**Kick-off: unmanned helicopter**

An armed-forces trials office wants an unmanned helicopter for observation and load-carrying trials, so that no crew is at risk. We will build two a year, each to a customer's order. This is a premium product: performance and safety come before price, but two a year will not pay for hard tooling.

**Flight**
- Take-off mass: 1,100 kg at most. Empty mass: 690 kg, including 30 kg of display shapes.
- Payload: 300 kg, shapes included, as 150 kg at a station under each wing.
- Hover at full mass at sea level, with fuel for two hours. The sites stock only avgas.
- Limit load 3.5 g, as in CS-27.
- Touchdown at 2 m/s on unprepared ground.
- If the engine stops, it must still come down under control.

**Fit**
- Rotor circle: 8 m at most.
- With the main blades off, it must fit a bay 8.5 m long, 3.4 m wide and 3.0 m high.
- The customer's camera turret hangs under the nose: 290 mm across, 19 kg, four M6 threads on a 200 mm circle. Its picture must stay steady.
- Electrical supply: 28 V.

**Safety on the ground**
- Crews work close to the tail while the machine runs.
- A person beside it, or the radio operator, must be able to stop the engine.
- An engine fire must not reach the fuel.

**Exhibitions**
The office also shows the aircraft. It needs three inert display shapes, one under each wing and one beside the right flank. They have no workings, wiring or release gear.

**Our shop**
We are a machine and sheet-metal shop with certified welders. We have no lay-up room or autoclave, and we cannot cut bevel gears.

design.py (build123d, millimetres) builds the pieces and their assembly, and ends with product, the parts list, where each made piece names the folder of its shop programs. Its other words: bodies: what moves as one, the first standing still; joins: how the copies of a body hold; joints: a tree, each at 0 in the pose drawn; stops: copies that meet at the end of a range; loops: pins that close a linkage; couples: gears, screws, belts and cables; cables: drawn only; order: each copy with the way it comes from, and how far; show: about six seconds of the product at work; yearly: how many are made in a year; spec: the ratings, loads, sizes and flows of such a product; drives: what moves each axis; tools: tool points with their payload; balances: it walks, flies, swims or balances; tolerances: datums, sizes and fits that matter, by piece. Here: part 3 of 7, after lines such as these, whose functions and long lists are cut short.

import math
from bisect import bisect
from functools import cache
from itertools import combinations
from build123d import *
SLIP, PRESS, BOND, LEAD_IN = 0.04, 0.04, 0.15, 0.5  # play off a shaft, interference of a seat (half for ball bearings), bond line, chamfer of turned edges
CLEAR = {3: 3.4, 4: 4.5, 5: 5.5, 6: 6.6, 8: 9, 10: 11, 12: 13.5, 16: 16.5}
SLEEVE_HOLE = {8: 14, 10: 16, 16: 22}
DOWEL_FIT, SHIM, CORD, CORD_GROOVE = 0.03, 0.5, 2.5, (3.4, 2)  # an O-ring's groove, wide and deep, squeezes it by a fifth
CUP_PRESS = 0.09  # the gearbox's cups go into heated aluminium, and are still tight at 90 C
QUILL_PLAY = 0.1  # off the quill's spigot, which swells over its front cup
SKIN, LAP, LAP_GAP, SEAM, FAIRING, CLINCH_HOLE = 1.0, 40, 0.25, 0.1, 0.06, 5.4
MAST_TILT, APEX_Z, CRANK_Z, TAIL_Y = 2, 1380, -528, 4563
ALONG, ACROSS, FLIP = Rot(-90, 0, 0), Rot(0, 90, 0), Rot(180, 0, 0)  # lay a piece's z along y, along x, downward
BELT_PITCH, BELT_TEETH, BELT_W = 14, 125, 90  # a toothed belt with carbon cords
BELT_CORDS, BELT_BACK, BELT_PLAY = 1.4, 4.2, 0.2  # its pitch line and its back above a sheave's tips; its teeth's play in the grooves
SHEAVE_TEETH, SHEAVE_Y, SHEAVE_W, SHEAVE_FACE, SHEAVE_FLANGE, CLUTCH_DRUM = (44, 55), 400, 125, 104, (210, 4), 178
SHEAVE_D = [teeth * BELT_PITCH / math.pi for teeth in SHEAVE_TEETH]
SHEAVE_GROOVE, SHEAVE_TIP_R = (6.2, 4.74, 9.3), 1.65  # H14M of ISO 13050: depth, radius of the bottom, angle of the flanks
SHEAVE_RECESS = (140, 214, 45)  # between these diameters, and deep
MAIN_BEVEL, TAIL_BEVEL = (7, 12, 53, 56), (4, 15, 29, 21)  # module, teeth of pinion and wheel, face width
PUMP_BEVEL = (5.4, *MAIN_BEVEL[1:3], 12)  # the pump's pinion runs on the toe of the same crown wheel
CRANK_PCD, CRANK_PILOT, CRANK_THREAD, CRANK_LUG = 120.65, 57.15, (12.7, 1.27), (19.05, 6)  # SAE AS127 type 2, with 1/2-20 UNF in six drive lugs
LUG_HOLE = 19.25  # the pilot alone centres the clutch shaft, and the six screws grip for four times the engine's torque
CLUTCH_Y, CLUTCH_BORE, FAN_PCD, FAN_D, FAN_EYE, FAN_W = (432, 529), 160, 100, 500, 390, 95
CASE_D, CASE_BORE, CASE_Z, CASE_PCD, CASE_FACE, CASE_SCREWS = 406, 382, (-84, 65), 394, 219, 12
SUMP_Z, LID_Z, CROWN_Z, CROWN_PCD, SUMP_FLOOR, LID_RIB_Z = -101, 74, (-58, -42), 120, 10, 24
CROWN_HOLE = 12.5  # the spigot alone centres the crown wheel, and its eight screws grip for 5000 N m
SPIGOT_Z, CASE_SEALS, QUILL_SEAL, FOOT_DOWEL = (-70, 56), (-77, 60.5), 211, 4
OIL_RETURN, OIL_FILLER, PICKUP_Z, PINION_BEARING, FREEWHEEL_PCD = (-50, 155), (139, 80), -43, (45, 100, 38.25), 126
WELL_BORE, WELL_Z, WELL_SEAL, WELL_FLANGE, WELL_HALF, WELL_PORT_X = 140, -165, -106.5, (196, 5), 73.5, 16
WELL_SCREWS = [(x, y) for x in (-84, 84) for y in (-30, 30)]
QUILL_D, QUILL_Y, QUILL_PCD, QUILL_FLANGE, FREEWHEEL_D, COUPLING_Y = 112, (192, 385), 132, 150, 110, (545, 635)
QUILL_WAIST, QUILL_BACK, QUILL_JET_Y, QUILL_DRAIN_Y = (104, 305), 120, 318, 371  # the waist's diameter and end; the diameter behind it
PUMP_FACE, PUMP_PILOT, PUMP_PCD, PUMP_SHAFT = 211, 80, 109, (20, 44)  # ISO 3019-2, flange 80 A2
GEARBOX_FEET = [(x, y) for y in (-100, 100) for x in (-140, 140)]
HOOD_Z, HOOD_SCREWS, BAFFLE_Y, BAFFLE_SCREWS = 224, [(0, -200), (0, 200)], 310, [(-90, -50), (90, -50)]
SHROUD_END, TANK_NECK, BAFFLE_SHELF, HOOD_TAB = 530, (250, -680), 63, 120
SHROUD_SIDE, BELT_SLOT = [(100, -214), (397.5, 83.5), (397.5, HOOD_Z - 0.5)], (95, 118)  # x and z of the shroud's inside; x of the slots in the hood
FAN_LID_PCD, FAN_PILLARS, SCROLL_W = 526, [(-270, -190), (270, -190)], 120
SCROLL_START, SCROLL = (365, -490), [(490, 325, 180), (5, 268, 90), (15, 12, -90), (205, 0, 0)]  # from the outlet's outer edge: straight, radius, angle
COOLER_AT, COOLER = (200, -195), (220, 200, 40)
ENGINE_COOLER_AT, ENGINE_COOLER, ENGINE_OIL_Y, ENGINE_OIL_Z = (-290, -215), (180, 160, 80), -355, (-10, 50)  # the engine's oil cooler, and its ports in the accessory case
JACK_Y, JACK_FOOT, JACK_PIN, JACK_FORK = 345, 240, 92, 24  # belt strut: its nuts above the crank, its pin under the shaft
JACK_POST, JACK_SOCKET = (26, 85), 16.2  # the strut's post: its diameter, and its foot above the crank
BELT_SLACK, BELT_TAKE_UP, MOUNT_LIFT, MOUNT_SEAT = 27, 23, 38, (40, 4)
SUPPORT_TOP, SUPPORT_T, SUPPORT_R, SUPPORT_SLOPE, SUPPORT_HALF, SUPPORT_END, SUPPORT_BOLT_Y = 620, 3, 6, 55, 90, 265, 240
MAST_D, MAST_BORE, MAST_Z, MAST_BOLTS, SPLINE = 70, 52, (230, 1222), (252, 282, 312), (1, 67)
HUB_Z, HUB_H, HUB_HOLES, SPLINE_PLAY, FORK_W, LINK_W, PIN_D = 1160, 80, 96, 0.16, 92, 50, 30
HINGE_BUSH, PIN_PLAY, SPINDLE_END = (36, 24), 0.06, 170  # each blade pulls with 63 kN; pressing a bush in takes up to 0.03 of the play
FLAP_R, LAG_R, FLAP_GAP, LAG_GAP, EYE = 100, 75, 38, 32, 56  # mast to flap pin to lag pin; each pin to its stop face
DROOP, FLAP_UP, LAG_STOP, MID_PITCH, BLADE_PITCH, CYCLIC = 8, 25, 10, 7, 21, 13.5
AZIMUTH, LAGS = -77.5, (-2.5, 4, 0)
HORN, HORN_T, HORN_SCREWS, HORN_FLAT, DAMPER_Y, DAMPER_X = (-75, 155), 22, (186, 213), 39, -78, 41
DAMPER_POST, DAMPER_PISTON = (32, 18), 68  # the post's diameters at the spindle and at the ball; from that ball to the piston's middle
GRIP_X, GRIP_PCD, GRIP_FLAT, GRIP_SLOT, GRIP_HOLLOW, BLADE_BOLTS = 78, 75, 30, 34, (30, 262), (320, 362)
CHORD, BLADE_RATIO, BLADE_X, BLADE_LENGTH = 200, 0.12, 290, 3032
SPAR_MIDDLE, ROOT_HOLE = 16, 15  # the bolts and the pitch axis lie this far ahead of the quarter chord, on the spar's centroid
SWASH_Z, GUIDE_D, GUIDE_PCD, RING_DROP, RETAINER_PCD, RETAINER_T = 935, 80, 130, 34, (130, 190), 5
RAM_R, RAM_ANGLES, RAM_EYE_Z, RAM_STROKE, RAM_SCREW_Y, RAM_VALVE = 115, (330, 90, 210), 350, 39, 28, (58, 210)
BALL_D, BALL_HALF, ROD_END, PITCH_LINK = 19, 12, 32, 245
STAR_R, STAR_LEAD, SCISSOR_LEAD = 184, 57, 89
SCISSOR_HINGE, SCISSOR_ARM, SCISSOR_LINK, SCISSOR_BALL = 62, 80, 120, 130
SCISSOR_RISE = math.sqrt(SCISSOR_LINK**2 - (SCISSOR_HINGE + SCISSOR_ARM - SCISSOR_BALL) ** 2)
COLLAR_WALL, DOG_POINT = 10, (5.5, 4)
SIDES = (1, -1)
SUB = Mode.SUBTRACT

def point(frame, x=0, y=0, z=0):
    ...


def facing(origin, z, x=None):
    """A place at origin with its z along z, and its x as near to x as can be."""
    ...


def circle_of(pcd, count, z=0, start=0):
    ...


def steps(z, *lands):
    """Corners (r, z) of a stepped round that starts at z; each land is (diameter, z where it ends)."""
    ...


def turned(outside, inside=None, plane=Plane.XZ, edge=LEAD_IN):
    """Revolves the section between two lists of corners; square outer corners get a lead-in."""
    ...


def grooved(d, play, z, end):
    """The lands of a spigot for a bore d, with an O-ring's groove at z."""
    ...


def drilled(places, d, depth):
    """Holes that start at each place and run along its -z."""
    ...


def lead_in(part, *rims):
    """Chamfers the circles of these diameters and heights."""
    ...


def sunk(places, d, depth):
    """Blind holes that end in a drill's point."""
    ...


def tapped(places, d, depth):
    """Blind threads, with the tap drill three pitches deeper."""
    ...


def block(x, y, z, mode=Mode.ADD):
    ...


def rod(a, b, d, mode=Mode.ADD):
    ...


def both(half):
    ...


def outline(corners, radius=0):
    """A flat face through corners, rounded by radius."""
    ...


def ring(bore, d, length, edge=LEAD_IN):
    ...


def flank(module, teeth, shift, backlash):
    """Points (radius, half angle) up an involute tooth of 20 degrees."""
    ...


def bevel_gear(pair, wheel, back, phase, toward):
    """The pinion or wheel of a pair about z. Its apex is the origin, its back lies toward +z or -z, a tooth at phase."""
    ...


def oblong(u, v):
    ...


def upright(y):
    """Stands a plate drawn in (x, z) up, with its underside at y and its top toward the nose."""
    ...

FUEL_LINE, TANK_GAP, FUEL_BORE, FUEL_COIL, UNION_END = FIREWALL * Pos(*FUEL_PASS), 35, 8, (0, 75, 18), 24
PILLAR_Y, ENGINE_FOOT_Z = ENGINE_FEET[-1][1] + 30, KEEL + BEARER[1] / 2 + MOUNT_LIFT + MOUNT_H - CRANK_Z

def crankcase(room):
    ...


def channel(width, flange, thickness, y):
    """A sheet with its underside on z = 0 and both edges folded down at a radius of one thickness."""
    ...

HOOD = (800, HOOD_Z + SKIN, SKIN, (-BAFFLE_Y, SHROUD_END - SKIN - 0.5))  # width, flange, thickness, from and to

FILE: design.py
CYLINDERS = [(s, y + 25 * s) for s in SIDES for y in (-190, 0, 190)]
ROCKER_NOTCH = (64, 57)  # half its width, and its height
HOOD_NOTCHES = [(s, y, *ROCKER_NOTCH) for s, y in CYLINDERS] + [(s, SHROUD_END, SHROUD_END - BAFFLE_Y - 2, HOOD_Z - 30) for s in SIDES]
COOLERS = {"Oil cooler": (COOLER_AT, COOLER), "Engine oil cooler": (ENGINE_COOLER_AT, ENGINE_COOLER)}
COOLER_SCREWS = {name: [(x, y) for x in both(size[0] / 2 - 9) for y in both(size[1] / 2 - 9)] for name, (_, size) in COOLERS.items()}


def make_cooling_hood():
    """Its flanges reach down round the rocker covers to the engine's own baffles, and lap the shroud. The belt's two slots are open aft."""
    with BuildPart() as part:
        channel(*HOOD)
        block(both(HOOD_TAB / 2), (SHEAVE_Y, SHROUD_END + 2), (0, HOOD[2]))  # it rests in the fan case's front
        drilled([(x, y, HOOD[2]) for x, y in HOOD_SCREWS], CLEAR[8], HOOD[2])
        for name, (at, size) in COOLERS.items():
            extrude(Pos(*at) * outline(oblong(both(size[0] / 2 - 20), both(size[1] / 2 - 10)), 8), HOOD[2], mode=SUB)
            drilled([Pos(*at) * Pos(*p, HOOD[2]) for p in COOLER_SCREWS[name]], CLEAR[6], HOOD[2])
        drilled([(0, JACK_Y, HOOD[2])], JACK_POST[0] + 2, HOOD[2])
        for s in SIDES:
            block(sorted(s * x for x in BELT_SLOT), (SHEAVE_Y - 4, SHROUD_END), (0, HOOD[2]), SUB)
        for s, y, half, height in HOOD_NOTCHES:
            with Locations((s * HOOD[0] / 2, y, -HOOD_Z)):
                Box(10, 2 * half, 2 * height, mode=SUB)
    return part.part


def cooler(name):
    length, width, height = COOLERS[name][1]
    with BuildPart() as part:
        block(both(length / 2), both(width / 2), (0, height))
        with GridLocations(0, 20, 1, width // 20 - 1):
            Box(length - 50, 12, 2 * height, mode=SUB)
        tapped([Pos(*p) * FLIP for p in COOLER_SCREWS[name]], 6, 12)
    return part.part


def make_oil_cooler():
    return cooler("Oil cooler")


def make_engine_oil_cooler():
    return cooler("Engine oil cooler")


def make_front_baffle():
    with BuildPart() as part:
        with BuildSketch():
            add(outline(oblong(both(HOOD[0] / 2), (0, HOOD_Z + SKIN)), 2))
            add(crankcase(2), mode=SUB)
        extrude(amount=SKIN)
    return part.part


def symmetric(side):
    """The corners of one side, after their mirror images."""
    return [(-x, y) for x, y in side[::-1]] + side


def make_rear_baffle():
    """Its throat is open across the whole hood."""
    with BuildPart() as part:
        with BuildSketch():
            add(outline(symmetric([(103, -220), (323, 0), (HOOD[0] / 2 - 1.2, 0), (HOOD[0] / 2 - 1.2, HOOD_Z - 0.2)]), 2))
            add(outline(symmetric([(308, 4), (388, 84), (388, HOOD_Z - 10)]), 10), mode=SUB)
            Circle(67, mode=SUB)
        extrude(amount=SKIN)
        drilled([(*p, SKIN) for p in BAFFLE_SCREWS], CLEAR[8], SKIN)
    return part.part


def make_baffle_shelf():
    """It closes the gap that the offset of a bank leaves between its end cylinder and a baffle."""
    with BuildPart() as part:
        extrude(outline(oblong((117, HOOD[0] / 2 - 2), (BAFFLE_Y - BAFFLE_SHELF, BAFFLE_Y)), 1), SKIN)
    return part.part


SHROUD_Y = (BAFFLE_Y + SKIN, SHROUD_END - SKIN)


def make_fan_shroud():
    """A folded trough as wide as the hood; it leads the air round the sheave to the fan."""
    floor = SHROUD_SIDE[0][1]
    with BuildPart() as part:
        with BuildLine() as inside:
            FilletPolyline((0, 0, floor), *((x, 0, z) for x, z in SHROUD_SIDE), radius=SKIN)
        sweep(Plane.YZ * outline(oblong(SHROUD_Y, (floor - SKIN, floor))), inside.wire())
        mirror(about=Plane.YZ)
    return part.part

# The fan case's walls lie flat about the crank, x to the left and y down, with their tops aft
SHROUD_SCREWS, FAN_LID_SCREWS = [Pos(s * x, y) for x, y in ((167, 167), (140, -240)) for s in SIDES], circle_of(FAN_LID_PCD, 4, 0, 45)


def make_shroud_flange():
    """The shroud's rear wall. It is open at the top, where the belt goes in."""
    with BuildPart() as part:
        with BuildSketch():
            add(outline(symmetric([(128, 226), (405, -51), (405, -250)]), 6))
            Circle(FAN_EYE / 2 + 10, mode=SUB)
            add(outline(oblong(both(BELT_SLOT[1]), (-FAN_D, 0))), mode=SUB)
        extrude(amount=SKIN)
        drilled([p * Pos(0, 0, SKIN) for p in SHROUD_SCREWS], CLEAR[4], SKIN)
    return part.part


def scroll(out):
    """The volute's line, this far outside the middle of its wall."""
    at, heading, edges = Vector(SCROLL_START[0] + out, -SCROLL_START[1]), Vector(0, -1), []
    for length, radius, angle in SCROLL:
        edges.append(Edge.make_line(at, at := at + heading * length))
        if angle:
            centre = at + heading.rotate(Axis.Z, -90) * (math.copysign(radius, angle) + out)
            edges.append(Edge.make_three_point_arc(*(centre + (at - centre).rotate(Axis.Z, -angle * t) for t in (0, 0.5, 1))))
            at, heading = edges[-1] @ 1, heading.rotate(Axis.Z, -angle)
    return edges


def make_fan_scroll():
    inside, outside = scroll(-SKIN / 2), scroll(SKIN / 2)
    ends = [Edge.make_line(inside[0] @ 0, outside[0] @ 0), Edge.make_line(inside[-1] @ 1, outside[-1] @ 1)]
    with BuildPart() as part:
        extrude(Face(Wire(inside + outside + ends)), SCROLL_W, (0, 0, 1))
    return part.part


def fan_wall(eye, nuts, screws=()):
    rim = scroll(2 * SKIN)
    with BuildPart() as part:
        extrude(Face(Wire(rim + [Edge.make_line(rim[-1] @ 1, rim[0] @ 0)])), SKIN, (0, 0, 1))
        for x, z in screws:
            with BuildSketch():
                SlotCenterPoint((0.85 * x, -0.85 * z), (x, -z), 44)  # an ear, where the pillar stands outside the volute
            extrude(amount=SKIN)
            drilled([(x, -z, SKIN)], CLEAR[6], SKIN)
        drilled([(0, 0, SKIN)], eye, SKIN)
        drilled([p * Pos(0, 0, SKIN) for p in nuts], CLINCH_HOLE, SKIN)
    return part.part


def make_fan_case_front():
    wall = fan_wall(FAN_EYE, SHROUD_SCREWS, FAN_PILLARS)
    with BuildPart() as part:
        add(wall)
        block(both(HOOD_TAB / 2 + 1), (-HOOD_Z - SKIN - 0.5, 0.2 - HOOD_Z), (0, SKIN), SUB)
    return part.part


def make_fan_case_back():
    return fan_wall(FAN_D + 8, FAN_LID_SCREWS)


def make_fan_case_lid():
    return lid(0, FAN_LID_PCD + 18, SKIN, FAN_LID_SCREWS, CLEAR[4])


def make_fan_case_pillar():
    length = SHROUD_END - PILLAR_Y
    with BuildPart() as part:
        turned(steps(-12, (8, -2.5), (6.2, 0), (16, length)))
        tapped([(0, 0, length)], 6, 14)
    return part.part


STRUT_REACH = BELT_TAKE_UP + 35  # of the belt strut's foot into its post


def make_strut_post():
    """It stands in the engine's socket, and brings the belt strut's nuts out above the shroud."""
    d, foot = JACK_POST
    top = JACK_FOOT - foot
    with BuildPart() as part:
        turned(steps(-40, (JACK_SOCKET - 0.1, 0), (d, top)), steps(-40, (0, top - STRUT_REACH - BELT_SLACK - 5), (JACK_SOCKET, top)))
    return part.part


def make_belt_strut():
    """It bears the belt's pull, so that the rubber mounts do not: its two nuts follow the engine's jacks."""
    shoulder = -CRANK_Z - JACK_PIN - 2 * JACK_FORK - JACK_FOOT
    with BuildPart() as part:
        turned(steps(-STRUT_REACH, (16, 46), (13, 50), (20, shoulder), (9.4, shoulder + 3), (12, shoulder + 20)))
    return part.part


def make_strut_clevis():
    """DIN 71752 G 12 x 24, about its pin."""
    with BuildPart() as part:
        block(both(JACK_FORK / 2), both(JACK_FORK / 2), (-30, 14))
        rod((0, 0, -2 * JACK_FORK), (0, 0, -30), 20)
        block(both(6.1), both(JACK_FORK), (-JACK_FORK, 14), SUB)
        drilled([(0, 0, 0)], 12, 2 * JACK_FORK)
        drilled([radial(0, JACK_FORK / 2)], 12.1, JACK_FORK)
    return part.part


SHEAVE_TIP_D, FIRST_GROOVE = [d - 2 * BELT_CORDS for d in SHEAVE_D], (90 + 180 / SHEAVE_TEETH[0], -90)


def groove_section(play=0):
    """A sheave's groove, or with play the belt's tooth. The origin lies on the pitch line, and x points outward."""
    depth, radius, angle = SHEAVE_GROOVE
    with BuildSketch() as section:
        with BuildLine():
            bottom = CenterArc((radius - depth - BELT_CORDS, 0), radius - play, 90 + angle, 180 - 2 * angle)
            left, right = PolarLine(bottom @ 0, radius, angle), PolarLine(bottom @ 1, radius, -angle)
            Line(left @ 1, right @ 1)
        make_face()
    return section.sketch


def sheave_section(k):
    """The toothed outline of the engine's sheave (0) or the shaft's (1)."""
    groove, tip = groove_section(), SHEAVE_TIP_D[k] / 2
    with BuildSketch(Rot(0, 0, FIRST_GROOVE[k])) as section:
        Circle(tip)
        with PolarLocations(SHEAVE_D[k] / 2, SHEAVE_TEETH[k]):
            add(groove, mode=SUB)
        fillet([v for v in section.vertices() if math.hypot(v.X, v.Y) > tip - 0.01], SHEAVE_TIP_R)
    return section.sketch


CLUTCH_FLANGE, CLUTCH_NUT_Y = SHEAVE_Y + 16, CLUTCH_Y[1] - 14


def make_clutch_shaft():
    with BuildPart() as part:
        outside = steps(SHEAVE_Y, (146, CLUTCH_FLANGE), (70, CLUTCH_Y[0]), (45 - SLIP, CLUTCH_NUT_Y - 2), (37.6, CLUTCH_NUT_Y + 1), (40, CLUTCH_Y[1] - 1))
        turned(outside, steps(SHEAVE_Y, (CRANK_PILOT, SHEAVE_Y + 7), (25, CLUTCH_Y[1] - 1)))
        drilled(circle_of(CRANK_PCD, 6, CLUTCH_FLANGE), CLEAR[12], CLUTCH_FLANGE - SHEAVE_Y)
        sunk([p * FLIP for p in circle_of(CRANK_PCD, 6, SHEAVE_Y)], LUG_HOLE, CRANK_LUG[1] + 1)
        key_shape("clutch", CLUTCH_KEY, SUB)
    return part.part


def make_clutch_hub():
    """Hub and shoes of the centrifugal clutch: the engine starts and idles free, and they take up the sheave from 1200 rpm."""
    front, rear = CLUTCH_Y
    with BuildPart() as part:
        outside = steps(front, (120, front + 10), (CLUTCH_BORE - SLIP, rear - 14), (120, rear))
        turned(outside, steps(front, (45, CLUTCH_NUT_Y), (76, rear)))
        block((0, 26.3), both(7), (front, CLUTCH_NUT_Y), SUB)
        tapped(circle_of(FAN_PCD, 4, rear), 8, 14)
    return part.part


def make_engine_sheave():
    """The clutch's drum, with its own bearings on the hub. Its two flanges guide the belt."""
    (front, rear), (flange, thick), end, teeth = CLUTCH_Y, SHEAVE_FLANGE, SHEAVE_Y + SHEAVE_FACE, sheave_section(0)
    outside = steps(SHEAVE_Y, (flange, SHEAVE_Y + thick), (CLUTCH_DRUM, end - thick), (flange, end), (CLUTCH_DRUM, SHEAVE_Y + SHEAVE_W))
    inside = steps(SHEAVE_Y, (CLUTCH_BORE, front), (120 + SLIP, front + 9.9), (CLUTCH_BORE, rear - 13.9), (120 + SLIP, SHEAVE_Y + SHEAVE_W))
    with BuildPart() as part:
        extrude(Plane.XY.offset(SHEAVE_Y + thick) * teeth, SHEAVE_FACE - 2 * thick)
        drilled([(0, 0, end)], CLUTCH_BORE, SHEAVE_FACE)
        turned(outside, inside)
    return part.part


def shaft_sheave_blank():
    end = SHEAVE_Y + SHEAVE_FACE
    with BuildPart() as part:
        turned(steps(SHEAVE_Y, (SHEAVE_TIP_D[1], end)), steps(SHEAVE_Y, (FREEWHEEL_D - PRESS, SHEAVE_Y + 70), (SHEAVE_RECESS[1], end)))
        block((0, FREEWHEEL_D / 2 + 4), both(7), (SHEAVE_Y, SHEAVE_Y + 70), SUB)
        drilled(circle_of(170, 8, SHEAVE_Y + 70, 22.5), 40, 70)
        tapped([p * FLIP for p in circle_of(FREEWHEEL_PCD, 4, SHEAVE_Y, 45)], 6, 14)
    return part.part


def make_shaft_sheave():
    """Recessed from both sides, to a web under the middle of the belt. It has no flanges, so that the belt slides on from aft."""
    blank, recess, teeth = shaft_sheave_blank(), ring(*SHEAVE_RECESS, 0), sheave_section(1)
    with BuildPart() as part:
        add(blank)
        add(Pos(0, 0, SHEAVE_Y) * recess, mode=SUB)
        extrude(Plane.XY.offset(SHEAVE_Y) * teeth, SHEAVE_FACE, mode=Mode.INTERSECT)
    return part.part


def belt_line(out):
    """The closed line this far outside the belt's cords; it starts on top of the shaft's sheave."""
    lean = math.degrees(math.asin((SHEAVE_D[1] - SHEAVE_D[0]) / 2 / -CRANK_Z))
    small, large = (d / 2 + out for d in SHEAVE_D)
    first, last = (CenterArc((0, 0), large, start, 90 + lean) for start in (-90, 180 - lean))
    below = CenterArc((0, -CRANK_Z), small, lean, 180 - 2 * lean)
    return Wire([piece.edge() for piece in (first, Line(first @ 1, below @ 0), below, Line(below @ 1, last @ 0), last)])


def make_belt():
    back, cords, land = map(belt_line, (BELT_BACK - BELT_CORDS, 0, -BELT_CORDS))
    tooth = groove_section(BELT_PLAY)
    places = [facing(cords @ (k / BELT_TEETH), (0, 0, 1), (cords % (k / BELT_TEETH)).rotate(Axis.Z, -90)) for k in range(BELT_TEETH)]
    with BuildPart() as part:
        with BuildSketch(Plane.XY.offset(SHEAVE_Y + (SHEAVE_FACE - BELT_W) / 2)):
            add(Face(back, [land]))
            with Locations(places):
                add(tooth)
        extrude(amount=BELT_W)
    return part.part


def make_fan():
    """A centrifugal wheel whose blades lean back. It turns with the crank, clutch in or out; its eye faces forward."""
    hub = [(30, 0), (62, 0), (130, FAN_W - 2), (FAN_D / 2, FAN_W - 2), (FAN_D / 2, FAN_W), (129, FAN_W), (61, 3), (30, 3)]
    with BuildPart() as part:
        revolve(Plane.XZ * outline(hub), Axis.Z)
        turned(steps(4, (FAN_EYE + 6, 9), (FAN_D, 11)), steps(4, (FAN_EYE, 11)), edge=0)
        with Locations([p * Rot(0, 0, -45) for p in circle_of((FAN_D + FAN_EYE) / 2, 20, (FAN_W + 9) / 2)]):
            Box(70, 2, FAN_W - 11)
        drilled(circle_of(FAN_PCD, 4, 3), CLEAR[8], 3)
    return part.part


def sprag_track(play):
    return steps(-8, (66 + 2 * play, 20 - play), (80 + 2 * play, 70 + play), (66 + 2 * play, 100))


def make_freewheel():
    """The outer race of a sprag clutch on its own bearings, with its key and flange."""
    with BuildPart() as part:
        turned(steps(-8, (FREEWHEEL_PCD + 14, 0), (FREEWHEEL_D, 100)), sprag_track(SLIP))
        block((50, FREEWHEEL_D / 2 + 3.7), both(7), (0, 68))
        drilled(circle_of(FREEWHEEL_PCD, 4, 0, 45), CLEAR[6], 8)
    return part.part


def make_freewheel_hub():
    """The inner race and sprags: with both rotors and the pump, it overruns a dead engine."""
    with BuildPart() as part:
        turned(sprag_track(0) + steps(100, (62, SHEAVE_W)), steps(-8, (45, SHEAVE_W)))
        block((0, 26.3), both(7), (-8, SHEAVE_W), SUB)
    return part.part


KEYS = {"sheave": (14, 9, 80, 5.5), "clutch": (14, 9, 70, 5.5), "coupling": (8, 7, 32, 4), "pump": (6, 6, 25, 3.5)}  # DIN 6885 A: width, height, length, depth


def key_at(name, d, z):
    return Pos(d / 2 - KEYS[name][3], 0, z) * ACROSS


def key_shape(name, place=Pos(), mode=Mode.ADD):
    width, height, length, _ = KEYS[name]
    with BuildSketch(place) as plan:
        SlotOverall(length, width)
    extrude(plan.sketch, height, mode=mode)


def key(name):
    with BuildPart() as part:
        key_shape(name)
    return part.part


SHEAVE_KEY, CLUTCH_KEY, PUMP_KEY = key_at("sheave", 45, SHEAVE_Y + 55), key_at("clutch", 45, CLUTCH_Y[0] + 42), key_at("pump", PUMP_SHAFT[0], PUMP_FACE - 28)
COUPLING_KEYS = [Rot(0, 0, a) * key_at("coupling", 30, COUPLING_Y[0] + 19) for a in (0, 180)]


def make_coupling():
    front, rear = COUPLING_Y
    with BuildPart() as part:
        turned(steps(front, (54, front + 32), (88, rear - 32), (54, rear)), steps(front, (30, rear)))
        block(both(18.3), both(4), (front, front + 40), SUB)
        for s in SIDES:
            block((s * 25, s * 30), both(20), (rear - 31, rear), SUB)
        drilled([Pos(30, 0, rear - 16) * ACROSS], 10.1, 60)
    return part.part


# ================================================================ main gearbox
# At 746 N m the pinion's flanks bear 1090 N/mm2 before load factors. 2.4 L of oil fill the well and stand under the crown wheel. The pump
# sends it through the cooler to three jets: over the mesh, at the lift bearing, and between the pinion's bearings. Their rollers pump it outward,
# and a hose leads it back from the room ahead of the seal. Shims, cut from the gauge that each box needs, set the mesh and the preload
QUILL_HOLES = [p for k, p in enumerate(circle_of(QUILL_PCD, 8)) if k % 4 != 2]
QUILL_SCREWS, SUMP_DOWELS = [Pos(0, 0, CASE_FACE) * p for p in QUILL_HOLES], circle_of(CASE_PCD, CASE_SCREWS // 2, CASE_Z[0])
PUMP_AXIS, PUMP_SCREWS = Rot(0, 0, 180) * ALONG, circle_of(PUMP_PCD, 2, PUMP_FACE)
QUILL_PORTS = [Pos(0, -s * (QUILL_BACK / 2 - 1), y) * Rot(90 * s, 0, 0) for s, y in zip(SIDES, (QUILL_JET_Y, QUILL_DRAIN_Y))]
OIL_JETS = [Pos(35, 160, LID_Z), Rot(0, 0, 30) * Pos(56, 0, 88.5) * ACROSS, ALONG * QUILL_PORTS[0]]
OIL_UNIONS = [ALONG * QUILL_PORTS[1], Pos(*OIL_RETURN, SUMP_Z) * FLIP]
STRAINER, CHIP_DETECTOR = (Pos(x, 0, WELL_Z) * FLIP for x in both(WELL_PORT_X))
PICKUP = facing((-CASE_D / 2, 0, PICKUP_Z), (-1, 0, 0))
SEAL_ROOM_Y = QUILL_DRAIN_Y - 6
PINION_SEATS = (QUILL_Y[0], SEAL_ROOM_Y - PINION_BEARING[2])
RAMS = [Rot(0, 0, a) * Pos(RAM_R, 0, 0) for a in RAM_ANGLES]


def case_screws(z):
    return circle_of(CASE_PCD, CASE_SCREWS, z, 180 / CASE_SCREWS)


def make_gear_case():
    low, high, face = CASE_Z[0] + SHIM, CASE_Z[1] - SHIM, CASE_FACE - SHIM
    with BuildPart() as part:
        with BuildSketch(Plane.XY.offset(low)) as plan:
            Circle(CASE_D / 2 + 1)
            add(outline(oblong(both(QUILL_FLANGE / 2 + 1), (-PUMP_FACE, face))))
            fillet([v for v in plan.vertices() if 100 < abs(v.Y) < PUMP_FACE - 1], 14)
            Circle(CASE_BORE / 2, mode=SUB)
            add(outline(oblong((-CASE_D, -CASE_D / 2), both(50))), mode=SUB)
        extrude(amount=high - low)
        drilled([Pos(0, CASE_FACE, 0) * ALONG], QUILL_D, 45)
        drilled([PUMP_AXIS * Pos(0, 0, PUMP_FACE)], PUMP_PILOT, 30)
        chamfer([e for e in part.edges().filter_by(GeomType.CIRCLE) if e.is_closed], 2 * LEAD_IN)  # leads the O-rings in
        tapped([ALONG * p * Pos(0, 0, -SHIM) for p in QUILL_SCREWS], 8, 15)
        sunk([p * Pos(0, 0, SHIM) * FLIP for p in SUMP_DOWELS], 6 - DOWEL_FIT, 11)
        tapped([PUMP_AXIS * p for p in PUMP_SCREWS], 10, 17)
        tapped(case_screws(high) + [p * FLIP for p in case_screws(low)], 6, 16)
        drilled([PICKUP], 12, 20)
    return part.part


def make_sump():
    floor, seat = SUMP_Z + SUMP_FLOOR, SUMP_Z + 20
    with BuildSketch() as well:
        Circle(CASE_BORE / 2 - 11)
        with Locations(*GEARBOX_FEET):
            Circle(14, mode=SUB)
        with Locations(*WELL_SCREWS):
            Circle(9, mode=SUB)
        offset(amount=-11)
        offset(amount=11)
        Circle(52, mode=SUB)
    with BuildPart() as part:
        spigots = grooved(WELL_BORE, 0.1, WELL_SEAL, SUMP_Z), grooved(CASE_BORE, 0.1, CASE_SEALS[0], SPIGOT_Z[0])
        outside = steps(SUMP_Z - 11, *spigots[0], (CASE_BORE, SUMP_Z + 7), (CASE_D, CASE_Z[0]), *spigots[1])
        turned(outside, steps(SUMP_Z - 11, (0, SUMP_Z - 3), (70, SUMP_Z), (80 - CUP_PRESS, seat), (300, SPIGOT_Z[0])), edge=0)
        extrude(Plane.XY.offset(floor) * well.sketch, SPIGOT_Z[0] - floor, mode=SUB)
        lead_in(part, (CASE_BORE - 0.1, SPIGOT_Z[0]), (80 - CUP_PRESS, seat))
        drilled(case_screws(CASE_Z[0]), CLEAR[6], 16)
        drilled(SUMP_DOWELS, 6.05, 16)
        feet = [Pos(*p, SUMP_Z) * FLIP for p in GEARBOX_FEET]
        sunk(feet, SLEEVE_HOLE[10], FOOT_DOWEL + 0.5)  # the deck's sleeves take the rotor's torque
        tapped(feet, 10, 22.3)
        tapped([Pos(*p, SUMP_Z) * FLIP for p in WELL_SCREWS], 6, 17)
        drilled(circle_of(WELL_BORE - 22, 6, floor), 13, 30)  # the oil runs down into the well
        drilled([OIL_UNIONS[1]], 12, SUMP_FLOOR)
    return part.part


def oil_well_blank():
    (flange, thick), r = WELL_FLANGE, WELL_BORE / 2
    outside = [(30, WELL_Z), *steps(WELL_Z + 14, (WELL_BORE + 6, SUMP_Z - thick), (flange, SUMP_Z))]
    inside = [(0, WELL_Z), (0, WELL_Z + 10), (25, WELL_Z + 10), (r, WELL_Z + 16), (r, SUMP_Z - 1.5), (r + 0.7, SUMP_Z)]
    with BuildPart() as part:
        turned(outside, inside)
    return part.part


def make_oil_well():
    """It hangs between the gearbox's bearers and holds 0.6 L. The strainer lies 70 under the oil, and stays covered at 45 degrees of tilt."""
    blank = oil_well_blank()
    with BuildPart() as part:
        add(blank)
        block(both(WELL_BORE), both(WELL_HALF), (WELL_Z, SUMP_Z), Mode.INTERSECT)
        drilled([(*p, SUMP_Z) for p in WELL_SCREWS], CLEAR[6], WELL_FLANGE[1])
        drilled([STRAINER, CHIP_DETECTOR], 12, 10)
    return part.part


def make_hose_union():
    """Two lead the quill's oil back. One screws into the fuel valve from the engine's side, and clamps the firewall tight."""
    with BuildPart() as part:
        turned(steps(-9, (12, 0), (19.8, 2), (14, UNION_END)))
        hexagon(17, 2, 7)
        drilled([(0, 0, UNION_END)], FUEL_BORE, UNION_END + 9)
    return part.part


def make_case_lid():
    """Six ribs below carry the rotor's lift from the bearing out to the case."""
    ram_screws, under_side = [ram * Pos(0, y, LID_Z) for ram in RAMS for y in both(RAM_SCREW_Y)], LID_Z - 8
    ribs = star(124, [(60 * k, CASE_BORE / 2 - 5) for k in range(6)], 12, 11)
    with BuildSketch() as pockets:
        Circle(CASE_BORE / 2 - 11)
        add(ribs, mode=SUB)
        with Locations(*RAMS):
            SlotCenterToCenter(2 * RAM_SCREW_Y, 20, 90, mode=SUB)
        offset(amount=-8.5)
        offset(amount=8.5)
    with BuildPart() as part:
        turned(steps(SPIGOT_Z[1], *grooved(CASE_BORE, 0.1, CASE_SEALS[1], CASE_Z[1]), (CASE_D, LID_Z), (116, 100)), edge=0)
        extrude(Plane.XY.offset(LID_RIB_Z) * ribs, SPIGOT_Z[1] - LID_RIB_Z)
        extrude(Plane.XY.offset(SPIGOT_Z[1]) * pockets.sketch, under_side - SPIGOT_Z[1], mode=SUB)
        for d, low, high in ((95 - CUP_PRESS, LID_RIB_Z, 85), (76, 85, 92), (80, 92, 100)):
            drilled([(0, 0, high)], d, high - low)
        lead_in(part, (CASE_BORE - 0.1, SPIGOT_Z[1]), (95 - CUP_PRESS, LID_RIB_Z), (80, 100))
        extrude(OIL_JETS[1] * outline(oblong((-12, 88.5 - LID_Z), both(20))), 3, mode=SUB)
        drilled(case_screws(LID_Z), CLEAR[6], LID_Z - CASE_Z[1])
        tapped(ram_screws, 8, 11)
        drilled([(*OIL_FILLER, LID_Z)], 12, 16)
        drilled(OIL_JETS, 6, 20)
    return part.part


def make_case_shim():
    return lid(CASE_BORE + 0.6, CASE_D, SHIM, circle_of(CASE_PCD, 2 * CASE_SCREWS), CLEAR[6])


def make_quill_shim():
    return lid(QUILL_D + 0.6, QUILL_FLANGE, SHIM, QUILL_HOLES, CLEAR[8])


OUTPUT_BORE = (40, 200)  # diameter, and where it ends
OUTPUT_WAIST = (62, -30, 48)  # diameter, from and to


def make_output_shaft():
    with BuildPart() as part:
        (waist, low, high), top = OUTPUT_WAIST, MAST_BOLTS[-1] + 22
        foot = steps(SUMP_Z, (50 + PRESS, SUMP_Z + 20), (58, -72), (150, CROWN_Z[0]), (80 - SLIP, CROWN_Z[1]), (68, low - 8))
        turned(foot + steps(low, (waist, high)) + steps(high + 8, (68, 62), (60 + PRESS, MAST_Z[0]), (MAST_BORE - SLIP, top)), steps(SUMP_Z, OUTPUT_BORE, (0, top)))
        drilled(circle_of(CROWN_PCD, 8, CROWN_Z[0]), 12, 14)
        drilled([Pos(40, 0, z) * ACROSS for z in MAST_BOLTS], 13, 80)
    return part.part


# The shop has no bevel generator: both bevel pairs are bought as lapped sets
def make_crown_wheel():
    with BuildPart() as part:
        bevel_gear(MAIN_BEVEL, True, CROWN_Z[0] - 10, 90 - AZIMUTH, -1)
        drilled([(0, 0, 0)], 250, -CROWN_Z[1])
        drilled([(0, 0, CROWN_Z[0])], 300, 10)
        drilled([(0, 0, 0)], 80, 70)
        drilled(circle_of(CROWN_PCD, 8), CROWN_HOLE, 70)
        drilled(circle_of(194, 8, 0, 22.5), 44, 70)
    return part.part


def make_pinion_shaft():
    end = SHEAVE_Y + SHEAVE_W
    with BuildPart() as part:
        bevel_gear(MAIN_BEVEL, False, QUILL_Y[0] - 4, 90 + 180 / MAIN_BEVEL[1], 1)
        turned(steps(QUILL_Y[0] - 5, (56, QUILL_Y[0]), (45, end - 1), (40, COUPLING_Y[0]), (30, COUPLING_Y[0] + 38)))
        key_shape("sheave", SHEAVE_KEY, SUB)
        for place in COUPLING_KEYS:
            key_shape("coupling", place, SUB)
    return part.part


PUMP_TIP, PUMP_SEAL = PUMP_FACE - PUMP_SHAFT[1], PUMP_FACE - 4


def make_pump_pinion():
    with BuildPart() as part:
        bevel_gear(PUMP_BEVEL, False, 146, 90, 1)
        turned(steps(145, (34, PUMP_FACE - 9)), steps(145, (0, PUMP_TIP - 2), (PUMP_SHAFT[0] - PRESS / 2, PUMP_FACE - 9)))
        block((0, 12.8), both(3), (PUMP_TIP, PUMP_FACE), SUB)
    return part.part


def make_gearbox_pump():
    """Two pumps on one shaft: a pressure-compensated piston pump for the rams in front, a gear pump for the gearbox's oil behind it."""
    with BuildPart() as part:
        turned(steps(PUMP_FACE - 8, *grooved(PUMP_PILOT, SLIP, PUMP_SEAL, PUMP_FACE)))
        extrude(Pos(0, 0, PUMP_FACE) * outline(oblong(both(67), both(44)), 30), 14)
        extrude(Pos(0, 0, PUMP_FACE) * outline(oblong(both(40), both(44)), 20), 130)
        drilled([p * Pos(0, 0, 14) for p in PUMP_SCREWS], CLEAR[10], 14)
        drilled([(0, 0, PUMP_FACE + 100)], 25 + SLIP, 110)
        drilled([(0, 0, PUMP_FACE + 60.1)], 40 + SLIP, 30.2)
    return part.part


def make_pump_shaft():
    with BuildPart() as part:
        turned(steps(PUMP_TIP, (PUMP_SHAFT[0], PUMP_FACE - 9), (25, PUMP_FACE + 30), (40, PUMP_FACE + 60), (25, PUMP_FACE + 99)))
        key_shape("pump", PUMP_KEY)
    return part.part


def quill_blank():
    (front, rear), (_, seat, width) = QUILL_Y, PINION_BEARING
    with BuildPart() as part:
        outside = steps(front, *grooved(QUILL_D, QUILL_PLAY, QUILL_SEAL, CASE_FACE), (QUILL_FLANGE, CASE_FACE + 12), (QUILL_D, CASE_FACE + 18))
        outside += steps(CASE_FACE + 30, QUILL_WAIST, (QUILL_BACK, rear))
        turned(outside, steps(front, (seat - CUP_PRESS, front + width), (90, PINION_SEATS[1]), (seat - CUP_PRESS, rear)))
    return part.part


def make_quill():
    """The jet stands on top, just ahead of the rear bearing; the drain lies below, between that bearing and the seal."""
    blank = quill_blank()
    with BuildPart() as part:
        add(blank)
        drilled([p * Pos(0, 0, 12) for p in QUILL_SCREWS], CLEAR[8], 12)
        for port, d in zip(QUILL_PORTS, (6, 12)):
            extrude(port * outline(oblong(both(20), both(10))), 2, mode=SUB)
            drilled([port], d, 18)
    return part.part


def make_pinion_spacer():
    """Its length sets the preload of the pinion's bearings."""
    return ring(45.2, 54, PINION_SEATS[1] - PINION_SEATS[0] - PINION_BEARING[2])


def make_seal_sleeve():
    return ring(45.2, 55, SHEAVE_Y - 8 - SEAL_ROOM_Y)


def probe(thread, d, reach, height=30, size=12, bore=0):
    """A threaded plug on a sealing ring, with a tip of diameter d."""
    with BuildPart() as part:
        turned(steps(-reach, (d, -thread), (size, 0), (size * 5 / 3, height / 3), (size + 2, height)), steps(-reach, (bore, height)))
    return part.part


def make_reservoir():
    with BuildPart() as part:
        block(both(45), both(125), (0, 30))
        rod((0, 50, 30), (0, 50, 230), 88)
        rod((0, -60, 30), (0, -60, 150), 56)  # filter
        tapped([Pos(0, y, 0) * FLIP for y in both(GEARBOX_FEET[-1][1])], 10, 18)
    return part.part


# ================================================================ mast and swashplate
def spline_corners(play, size=SPLINE):
    """A shaft's involute spline, or with play its hub's."""
    module, teeth = size
    side = flank(module, teeth, 0, -play)[::2]
    if play:
        side = [(side[0][0] + 0.3, side[0][1]), side[1], (side[2][0] + 0.1, side[2][1])]
    tooth = [(r, -a) for r, a in side] + side[::-1]
    return [(r * math.cos(a + math.tau * k / teeth), r * math.sin(a + math.tau * k / teeth)) for k in range(teeth) for r, a in tooth]


SPLINE_Z = (HUB_Z - HUB_H / 2 + 16, HUB_Z + HUB_H / 2 - 16)
CONE_D, CONE_H, CONE_SLOPE, CONE_PROUD, CONE_SEAT = 82, 14, math.tan(math.radians(30)), 2, 64  # the nut clamps the hub between two cones
CONE_BACK = HUB_H / 2 + CONE_PROUD
NECK_Z, NECK_R = HUB_Z - CONE_BACK, 8  # the neck runs out below the hub in this radius, on which the split cone bears
NECK_RUN = math.sqrt(NECK_R**2 - (NECK_R - (MAST_D - CONE_SEAT) / 2) ** 2)


def neck_relief(d, z):
    """The section outside the radius that runs down and out from a neck of diameter d."""
    top, foot = (d / 2, 0, z), ((d + MAST_D - CONE_SEAT) / 2, 0, z - NECK_RUN)
    rest = Wire.make_polygon([foot, (CONE_D / 2, 0, foot[2]), (CONE_D / 2, 0, z), top], close=False)
    return Face(Wire([Edge.make_tangent_arc(top, (0, 0, -1), foot), *rest.edges()]))


def make_mast():
    """At 10 degrees of flapping the neck bends by 123 N/mm2, and by 180 in its radius."""
    low, high = MAST_Z
    with BuildPart() as part:
        outside = steps(low, (MAST_D - SLIP, NECK_Z), (CONE_SEAT - SLIP, HUB_Z + CONE_BACK - 3), (57, HUB_Z + CONE_BACK + 1), (60, high))
        turned(outside, steps(low, (MAST_BORE, MAST_BOLTS[-1] + 28), (MAST_BORE - 2, high)))
        revolve(neck_relief(CONE_SEAT - SLIP, NECK_Z), Axis.Z, mode=SUB)
        extrude(Plane.XY.offset(SPLINE_Z[0]) * outline(spline_corners(0)).make_holes([Wire.make_circle(29)]), SPLINE_Z[1] - SPLINE_Z[0])
        drilled([radial(SCISSOR_LEAD + 90, 40, SWASH_Z + SCISSOR_RISE)], 8, 80)
        drilled([Pos(40, 0, z) * ACROSS for z in MAST_BOLTS], 13, 80)
    return part.part


def make_hub_cone():
    with BuildPart() as part:
        turned([(CONE_D / 2, 0), (CONE_D / 2, CONE_PROUD), (CONE_D / 2 - (CONE_H - CONE_PROUD) * CONE_SLOPE, CONE_H)], steps(0, (CONE_SEAT, CONE_H)), edge=0)
    return part.part


def split_cone_blank():
    cone = make_hub_cone()
    with BuildPart() as part:
        add(cone)
        revolve(neck_relief(CONE_SEAT, 0), Axis.Z)
    return part.part


def make_split_cone():
    """One half of the lower cone, which lies in the mast's neck under the spline."""
    whole = split_cone_blank()
    with BuildPart() as part:
        add(whole)
        block((-CONE_D, 1), both(CONE_D), both(CONE_H), SUB)
    return part.part


def make_mast_cap():
    with BuildPart() as part:
        turned(steps(-15, (MAST_BORE - 2 - BOND, 0), (66, 6)) + [(20, 16)])
    return part.part


GUIDE_TOP = SWASH_Z + RAM_STROKE + 28
GUIDE_BORES = (MAST_D + 4, 815), (MAST_D + 6, GUIDE_TOP)  # 10 degrees of cyclic bend the mast by 1.9 at the guide's mouth


def make_mast_boot():
    """It turns with the mast and keeps rain out of the guide."""
    folds = [(66, 0), (48, 6), (56, 12), (40, 18), (46, 24), ((MAST_D - 0.1) / 2, 30), ((MAST_D - 0.1) / 2, 40)]
    with BuildPart() as part:
        turned([(r + 3, z) for r, z in folds], folds, edge=0)
    return part.part


def make_swash_guide():
    with BuildPart() as part:
        outside = steps(SUPPORT_TOP, (150, SUPPORT_TOP + 12), (112, SUPPORT_TOP + 28), (GUIDE_D - SLIP, GUIDE_TOP))
        turned(outside, steps(SUPPORT_TOP, (100 - PRESS / 2, SUPPORT_TOP + 16), (92, SUPPORT_TOP + 19), *GUIDE_BORES))
        drilled(circle_of(GUIDE_PCD, 4, SUPPORT_TOP + 12, 45), 8, 12)
        drilled([radial(0, GUIDE_D, SWASH_Z - RING_DROP - SCISSOR_RISE)], DOG_POINT[0] + 0.1, 2 * GUIDE_D)
    return part.part


def ball_race(d, width, ball):
    with BuildPart() as part:
        turned(steps(-width / 2, (d, width / 2)))
        Sphere(ball / 2 + SLIP, mode=SUB)
    return part.part


def ball_ring(ball, width, bore):
    with BuildPart() as part:
        Sphere(ball / 2)
        Box(ball, ball, width, mode=Mode.INTERSECT)
        drilled([(0, 0, width / 2)], bore, width)
    return part.part


def star(d, arms, width, radius):
    """A disc with arms (angle, reach), rounded where they meet it."""
    with BuildSketch() as plan:
        with Locations(Rot(0, 0, arms[0][0])):
            Circle(d / 2)
        for angle, reach in arms:
            add(Rot(0, 0, angle) * outline(oblong((0, reach), both(width / 2))))
        fillet([v for v in plan.vertices() if abs(math.hypot(v.X, v.Y) - d / 2) < 0.01 and is_corner(plan, v)], radius)
    return plan.sketch


def is_corner(sketch, vertex):
    return any(vertex.distance_to(edge) < 0.01 for edge in sketch.edges().filter_by(GeomType.LINE))


def radial(angle, r, z=0):
    """A place at radius r whose z points outward."""
    return Rot(0, 0, angle) * Pos(r, 0, z) * ACROSS


RING_BALLS = [(a, RAM_R) for a in RAM_ANGLES] + [(270, SCISSOR_BALL)]
STAR_BALLS = [(STAR_LEAD + 120 * k, STAR_R) for k in range(3)] + [(SCISSOR_LEAD, SCISSOR_BALL)]


def make_swash_ring():
    plan = star(148, [(a, r - BALL_HALF) for a, r in RING_BALLS], 24, 10)
    with BuildPart() as part:
        extrude(Plane.XY.offset(-RING_DROP) * plan, 10, both=True)
        turned(steps(-RING_DROP, (148, -8), (140 + PRESS / 2, 18)))
        drilled([(0, 0, 18)], 120 - PRESS, 36)
        drilled([(0, 0, 18)], 112, 80)
        chamfer(part.edges().group_by(Axis.Z)[-1].sort_by(SortBy.LENGTH)[0], LEAD_IN)
        tapped(circle_of(RETAINER_PCD[0], 4, 18, 45), 4, 10)
        tapped([radial(a, r - BALL_HALF, -RING_DROP) for a, r in RING_BALLS], 8, 18)
    return part.part


def make_swash_star():
    plan = star(204, [(a, r - BALL_HALF) for a, r in STAR_BALLS], 28, 10)
    with BuildPart() as part:
        extrude(Plane.XY.offset(-14) * plan, 32)
        drilled([(0, 0, 18)], 175 - PRESS / 2, 26)
        drilled([(0, 0, 18)], 167, 32)
        chamfer([e for e in part.edges().group_by(Axis.Z)[-1] if e.is_closed], LEAD_IN)
        tapped(circle_of(RETAINER_PCD[1], 4, 18, 45), 4, 10)
        tapped([radial(a, r - BALL_HALF) for a, r in STAR_BALLS], 8, 18)
    return part.part


def lid(bore, d, thickness, holes, hole):
    with BuildPart() as part:
        with BuildSketch():
            Circle(d / 2)
            if bore:
                Circle(bore / 2, mode=SUB)
        extrude(amount=thickness)
        drilled([p * Pos(0, 0, thickness) for p in holes], hole, thickness)
    return part.part

def make_ring_retainer():
    return lid(112, 148, RETAINER_T, circle_of(RETAINER_PCD[0], 4, 0, 45), CLEAR[4])


def make_star_retainer():
    return lid(167, 204, RETAINER_T, circle_of(RETAINER_PCD[1], 4, 0, 45), CLEAR[4])


def lug_collar(bore, cross_holes, reach=SCISSOR_HINGE, width=16, thickness=16, hole=8.05, corner=3.5):
    """Each of cross_holes is (angle, diameter), through the wall at a flat."""
    plan = star(bore + 2 * COLLAR_WALL + 2, [(0, reach + thickness / 2)], width, corner)
    with BuildPart() as part:
        extrude(plan, thickness / 2, both=True)
        drilled([(0, 0, thickness / 2)], bore, thickness)
        lead_in(part, (bore, thickness / 2))
        drilled([Pos(reach, width / 2, 0) * ALONG], hole, width)
        for angle, d in cross_holes:
            flat = radial(angle, bore / 2 + COLLAR_WALL)
            extrude(flat * outline(oblong(both(20), both(20))), 2, mode=SUB)
            drilled([flat], d, COLLAR_WALL + 2)
    return part.part


def make_drive_collar():
    """A fitted bolt through the mast sets its height and the controls' phase."""
    return lug_collar(MAST_D, [(a, 8) for a in both(90)])


def make_guide_collar():
    """Two dog-point screws stand in holes in the guide."""
    return lug_collar(GUIDE_D, [(a, 8) for a in both(90)])


def make_quill_collar():
    return lug_collar(QUILL_BACK + 0.1, [(180, 8)], JACK_PIN, JACK_FORK / 2, 30, 12.1, 6.5)


def make_scissor_arm():
    with BuildPart() as part:
        with BuildSketch():
            add(outline(oblong((-8, SCISSOR_ARM + 8), both(18)), 2))
            with Locations((0, 0), (SCISSOR_ARM, 0)):
                RectangleRounded(38, 16.2, 4.5, mode=SUB)
        extrude(amount=7, both=True)
        drilled([Pos(x, 18, 0) * ALONG for x in (0, SCISSOR_ARM)], 8 - DOWEL_FIT, 36)
    return part.part


def make_scissor_link():
    with BuildPart() as part:
        block(both(8), both(8), (-8, SCISSOR_LINK - ROD_END))
        drilled([Pos(0, 8, 0) * ALONG], 8.05, 16)
        tapped([(0, 0, SCISSOR_LINK - ROD_END)], 8, 18)
    return part.part


def control_rod(length):
    """Between two rod ends whose balls lie length apart."""
    with BuildPart() as part:
        turned(steps(ROD_END, (16, length - ROD_END)), edge=1.5)
        tapped([Pos(0, 0, length - ROD_END), Pos(0, 0, ROD_END) * FLIP], 8, 18)
    return part.part


PUSH_ROD = SWASH_Z - RING_DROP - RAM_EYE_Z


def make_push_rod():
    return control_rod(PUSH_ROD)


def make_pitch_link():
    return control_rod(PITCH_LINK)


def make_rod_end():
    """About its ball: the bolt lies along x, the shank and its lock nut along z."""
    with BuildPart() as part:
        rod((-4.2, 0, 0), (4.2, 0, 0), 26)
        turned(steps(11, (8, ROD_END - 4), (13, ROD_END), (8, ROD_END + 15)))
        Sphere(BALL_D / 2 + SLIP, rotation=(0, 90, 0), mode=SUB)
    return part.part


def make_ball():
    with BuildPart() as part:
        Sphere(BALL_D / 2)
        Cylinder(5.5, 2 * BALL_HALF)
        drilled([(0, 0, BALL_HALF)], 8.05, 2 * BALL_HALF)
    return part.part


def make_ram_body():
    with BuildPart() as part:
        turned(steps(LID_Z, (40, 250)), steps(LID_Z, (0, 160 - RAM_STROKE), (28, 180 + RAM_STROKE), (16, 250)))
        block(both(20), both(38), (LID_Z, LID_Z + 10))
        block((16, RAM_VALVE[0]), both(19), (130, RAM_VALVE[1]))  # servo valve and position sensor
        drilled([(0, y, LID_Z + 10) for y in both(RAM_SCREW_Y)], CLEAR[8], 10)
    return part.part


def make_ram_rod():
    with BuildPart() as part:
        turned(steps(160, (28 - SLIP, 180), (16 - SLIP, RAM_EYE_Z - 25)))
        block((-36, 10), both(10), (RAM_EYE_Z - 34, RAM_EYE_Z - 20))
        block((-36, -BALL_HALF), both(10), (RAM_EYE_Z - 20, RAM_EYE_Z + 10))
        drilled([Pos(-BALL_HALF, 0, RAM_EYE_Z) * ACROSS], 8, 24)
    return part.part


# ================================================================ rotor head: x runs out along the blade, y leads
PIN_DOWEL = Pos(-19.5, 0, 0)  # it keeps a hinge pin from turning in its fork


def fork_slot(floor, mouth, width, relief):
    """A slot along +x whose floor is a stop face; its corners are relieved for the cutter, and its mouth has a lead-in."""
    with BuildSketch() as slot:
        add(outline(oblong((floor, floor + 100), both(width / 2))))
        add(outline([(mouth - 1, -width / 2), (mouth + 1, -width / 2 - 2), (mouth + 1, width / 2 + 2), (mouth - 1, width / 2)]))
        with Locations([(floor, y) for y in both(width / 2 - relief)]):
            Circle(relief)
    return slot.sketch


def stop_face(gap, angle, *offsets):
    """Points of a heel that lies flat on a floor, gap behind the pin, after swinging by angle."""
    return [((abs(v) * math.sin(math.radians(angle)) - gap) / math.cos(math.radians(angle)), v) for v in offsets]


def make_hub():
    slot = fork_slot(FLAP_R - FLAP_GAP, FLAP_R + 28, LINK_W + 2.2, 8.5)
    with BuildPart() as part:
        with BuildSketch() as plan:
            with PolarLocations(0, 3):
                add(outline(oblong((0, FLAP_R + 28), both(FORK_W / 2)), 5))
            fillet([v for v in plan.vertices() if math.hypot(v.X, v.Y) < 60], 20)
            with PolarLocations(0, 3):
                add(slot, mode=SUB)
            add(outline(spline_corners(SPLINE_PLAY)), mode=SUB)
        extrude(amount=HUB_H / 2, both=True)
        with Locations([turn * Pos(0, 0, HUB_H / 2 - 10) for turn in (Pos(), FLIP)]):
            Cone(CONE_D / 2 - 20 * CONE_SLOPE, CONE_D / 2, 20, mode=SUB)
        drilled([p * Pos(0, FORK_W / 2, 0) * ALONG for p in circle_of(2 * FLAP_R, 3)], PIN_D, FORK_W)
        sunk([p * upright(-FORK_W / 2) * PIN_DOWEL for p in circle_of(2 * FLAP_R, 3)], 4 - DOWEL_FIT, 8)
        drilled(circle_of(HUB_HOLES, 3, HUB_H / 2), CLEAR[8], HUB_H)  # for the milling fixture, the hoist and the puller
    return part.part


def make_hinge_pin():
    boss = -DAMPER_Y - BALL_HALF - FORK_W / 2
    with BuildPart() as part:
        turned(steps(-FORK_W - 11, (25, -FORK_W + 0.5), (22.6, 3.5 - FORK_W), (PIN_D - PIN_PLAY, 0), (47, 6), (18, boss)))
        drilled([PIN_DOWEL * Pos(0, 0, 6)], 4.2, 6)
        tapped([(0, 0, boss)], 8, 18)
    return part.part


def make_hinge_bush():
    """One from each side of an eye; its flange is the thrust face."""
    d, length = HINGE_BUSH
    with BuildPart() as part:
        turned(steps(-length, (d, 0), (47, 1)), steps(-length, (PIN_D, 1)))
    return part.part


def make_hinge_link():
    """About the flap pin. Its heel is the droop stop below and the coning stop above."""
    heel = stop_face(FLAP_GAP, FLAP_UP, FORK_W / 2, 19) + stop_face(FLAP_GAP, DROOP, -22, -FORK_W / 2)
    slot, end = fork_slot(LAG_R - LAG_GAP, LAG_R + 28, EYE + 2.2, 8.5), LAG_R + 28
    with BuildPart() as part:
        with BuildSketch(Plane.XZ) as side:
            add(outline(heel + [(end, -FORK_W / 2), (end, FORK_W / 2)]))
            chamfer(side.vertices().group_by(Axis.X)[-1], 5)
            add(slot, mode=SUB)
            Circle((HINGE_BUSH[0] - PRESS) / 2, mode=SUB)
        extrude(amount=LINK_W / 2, both=True)
        chamfer([e for e in part.edges() if e.is_closed], LEAD_IN)
        drilled([(LAG_R, 0, FORK_W / 2)], PIN_D, FORK_W)
        sunk([Pos(LAG_R, 0, FORK_W / 2) * PIN_DOWEL], 4 - DOWEL_FIT, 8)
    return part.part


ABOUT_X, GREASE_CUP = Plane((0, 0, 0), (0, 1, 0), (0, 0, -1)), Pos(124, 0, 45)
GRIP_SCREWS = circle_of(GRIP_PCD, 4, GRIP_X, -MID_PITCH)  # at mid pitch their heads face the eye's four flats


def spindle_blank():
    with BuildPart() as part:
        turned(steps(stop_face(LAG_GAP, LAG_STOP, 18)[0][0], (80, 66), (35 + PRESS / 2, 144), (27.6, 147), (30, SPINDLE_END)), plane=ABOUT_X)
        fillet([e for e in part.edges().filter_by(GeomType.CIRCLE) if abs(e.arc_center.X - 66) < 0.01 and e.radius < 18], 0.8)
    return part.part


def make_spindle():
    """About the lag pin. The two facets of its heel are the lag stops."""
    blank, heel = spindle_blank(), stop_face(LAG_GAP, LAG_STOP, EYE / 2, 18, -18, -EYE / 2)
    with BuildPart() as part:
        add(blank)
        extrude(outline(heel + [(170, -EYE / 2), (170, EYE / 2)]), EYE / 2, both=True, mode=Mode.INTERSECT)
        drilled([(0, 0, EYE / 2)], HINGE_BUSH[0] - PRESS, EYE)
        chamfer([e for e in part.edges().group_by(Axis.Z)[-1] if e.is_closed], LEAD_IN)
        tapped([facing((DAMPER_X, -EYE / 2, 0), (0, -1, 0))], 8, 18)
    return part.part


def make_grip_cap():
    with BuildPart() as part:
        turned(steps(66.2, (88, GRIP_X), (62 - PRESS - SLIP, GRIP_X + 6)), steps(66.2, (42 - PRESS, GRIP_X + 6)))
        drilled(GRIP_SCREWS, CLEAR[8], 12)
    return part.part


def make_grip_spacer():
    """Its flange backs the thrust bearing's washer across the whole raceway."""
    with BuildPart() as part:
        turned(steps(0, (60, 10)) + steps(20, (44, 32)), steps(0, (35.1, 32)))
    return part.part


def make_grease_cup():
    with BuildPart() as part:
        turned(steps(-10, (8, 0), (13, 12), (26, 36), (8, 52), (14, 60)))
    return part.part


def grip_blank():
    with BuildPart() as part:
        outside = steps(GRIP_X, (90, 225)) + steps(240, (74, 385))
        turned(outside, steps(GRIP_X, (62 - PRESS / 2, 152), (52, SPINDLE_END + 3), GRIP_HOLLOW, (0, 385)), plane=ABOUT_X)
    return part.part


def make_grip():
    """The pitch housing, with the blade's fork."""
    blank = grip_blank()
    with BuildPart() as part:
        add(blank)
        extrude(Plane.XZ * outline(oblong((BLADE_X - 10, 420), both(GRIP_SLOT / 2)), 9), 50, both=True, mode=SUB)
        for s in SIDES:
            block((BLADE_X - 10, 420), both(50), (s * GRIP_FLAT, s * 50), SUB)
        extrude(Plane.XZ.offset(-HORN_FLAT) * outline(oblong((128, 260), both(HORN_T / 2 + 0.05)), 8.5), -15, mode=SUB)  # the horn is keyed in this groove
        drilled([(x, 0, 50) for x in BLADE_BOLTS], ROOT_HOLE, 100)
        tapped([Pos(x, HORN_FLAT, 0) * ALONG for x in HORN_SCREWS], 8, 18)
        tapped([ACROSS * p * FLIP for p in GRIP_SCREWS], 8, 25.5)
        drilled([GREASE_CUP], 8, 16)
    return part.part


def make_pitch_horn():
    x, y = HORN[0], HORN[1] - BALL_HALF
    corners = [(224, HORN_FLAT), (224, HORN_FLAT + 19), (168, HORN_FLAT + 19), (x + 26, y - 14), (x + 10, y), (x - 10, y), (x - 10, y - 28), (165, HORN_FLAT)]
    with BuildPart() as part:
        with BuildSketch() as plan:
            add(outline(corners))
            fillet([v for v in plan.vertices() if (v.X, v.Y) in corners[2:4]], 12)
        extrude(amount=HORN_T / 2, both=True)
        drilled([Pos(at, HORN_FLAT + 19, 0) * ALONG for at in HORN_SCREWS], CLEAR[8], 19)
        tapped([Pos(x, y, 0) * ALONG], 8, 18)
    return part.part


def make_damper_post():
    """Its wide foot keeps the damper's moment off the screw."""
    (foot, head), length = DAMPER_POST, -DAMPER_Y - BALL_HALF - EYE / 2
    with BuildPart() as part:
        turned(steps(0, (foot, 3)) + steps(length - 3, (head, length)), steps(0, (8.2, length)))
    return part.part


def damper_length(lag):
    return (point(Pos(LAG_R, 0, 0) * Rot(0, 0, lag), DAMPER_X, DAMPER_Y) - Vector(0, DAMPER_Y)).length


def damper_eye():
    rod((-4.2, 0, 0), (4.2, 0, 0), 26)
    Sphere(BALL_D / 2 + SLIP, rotation=(0, 90, 0), mode=SUB)
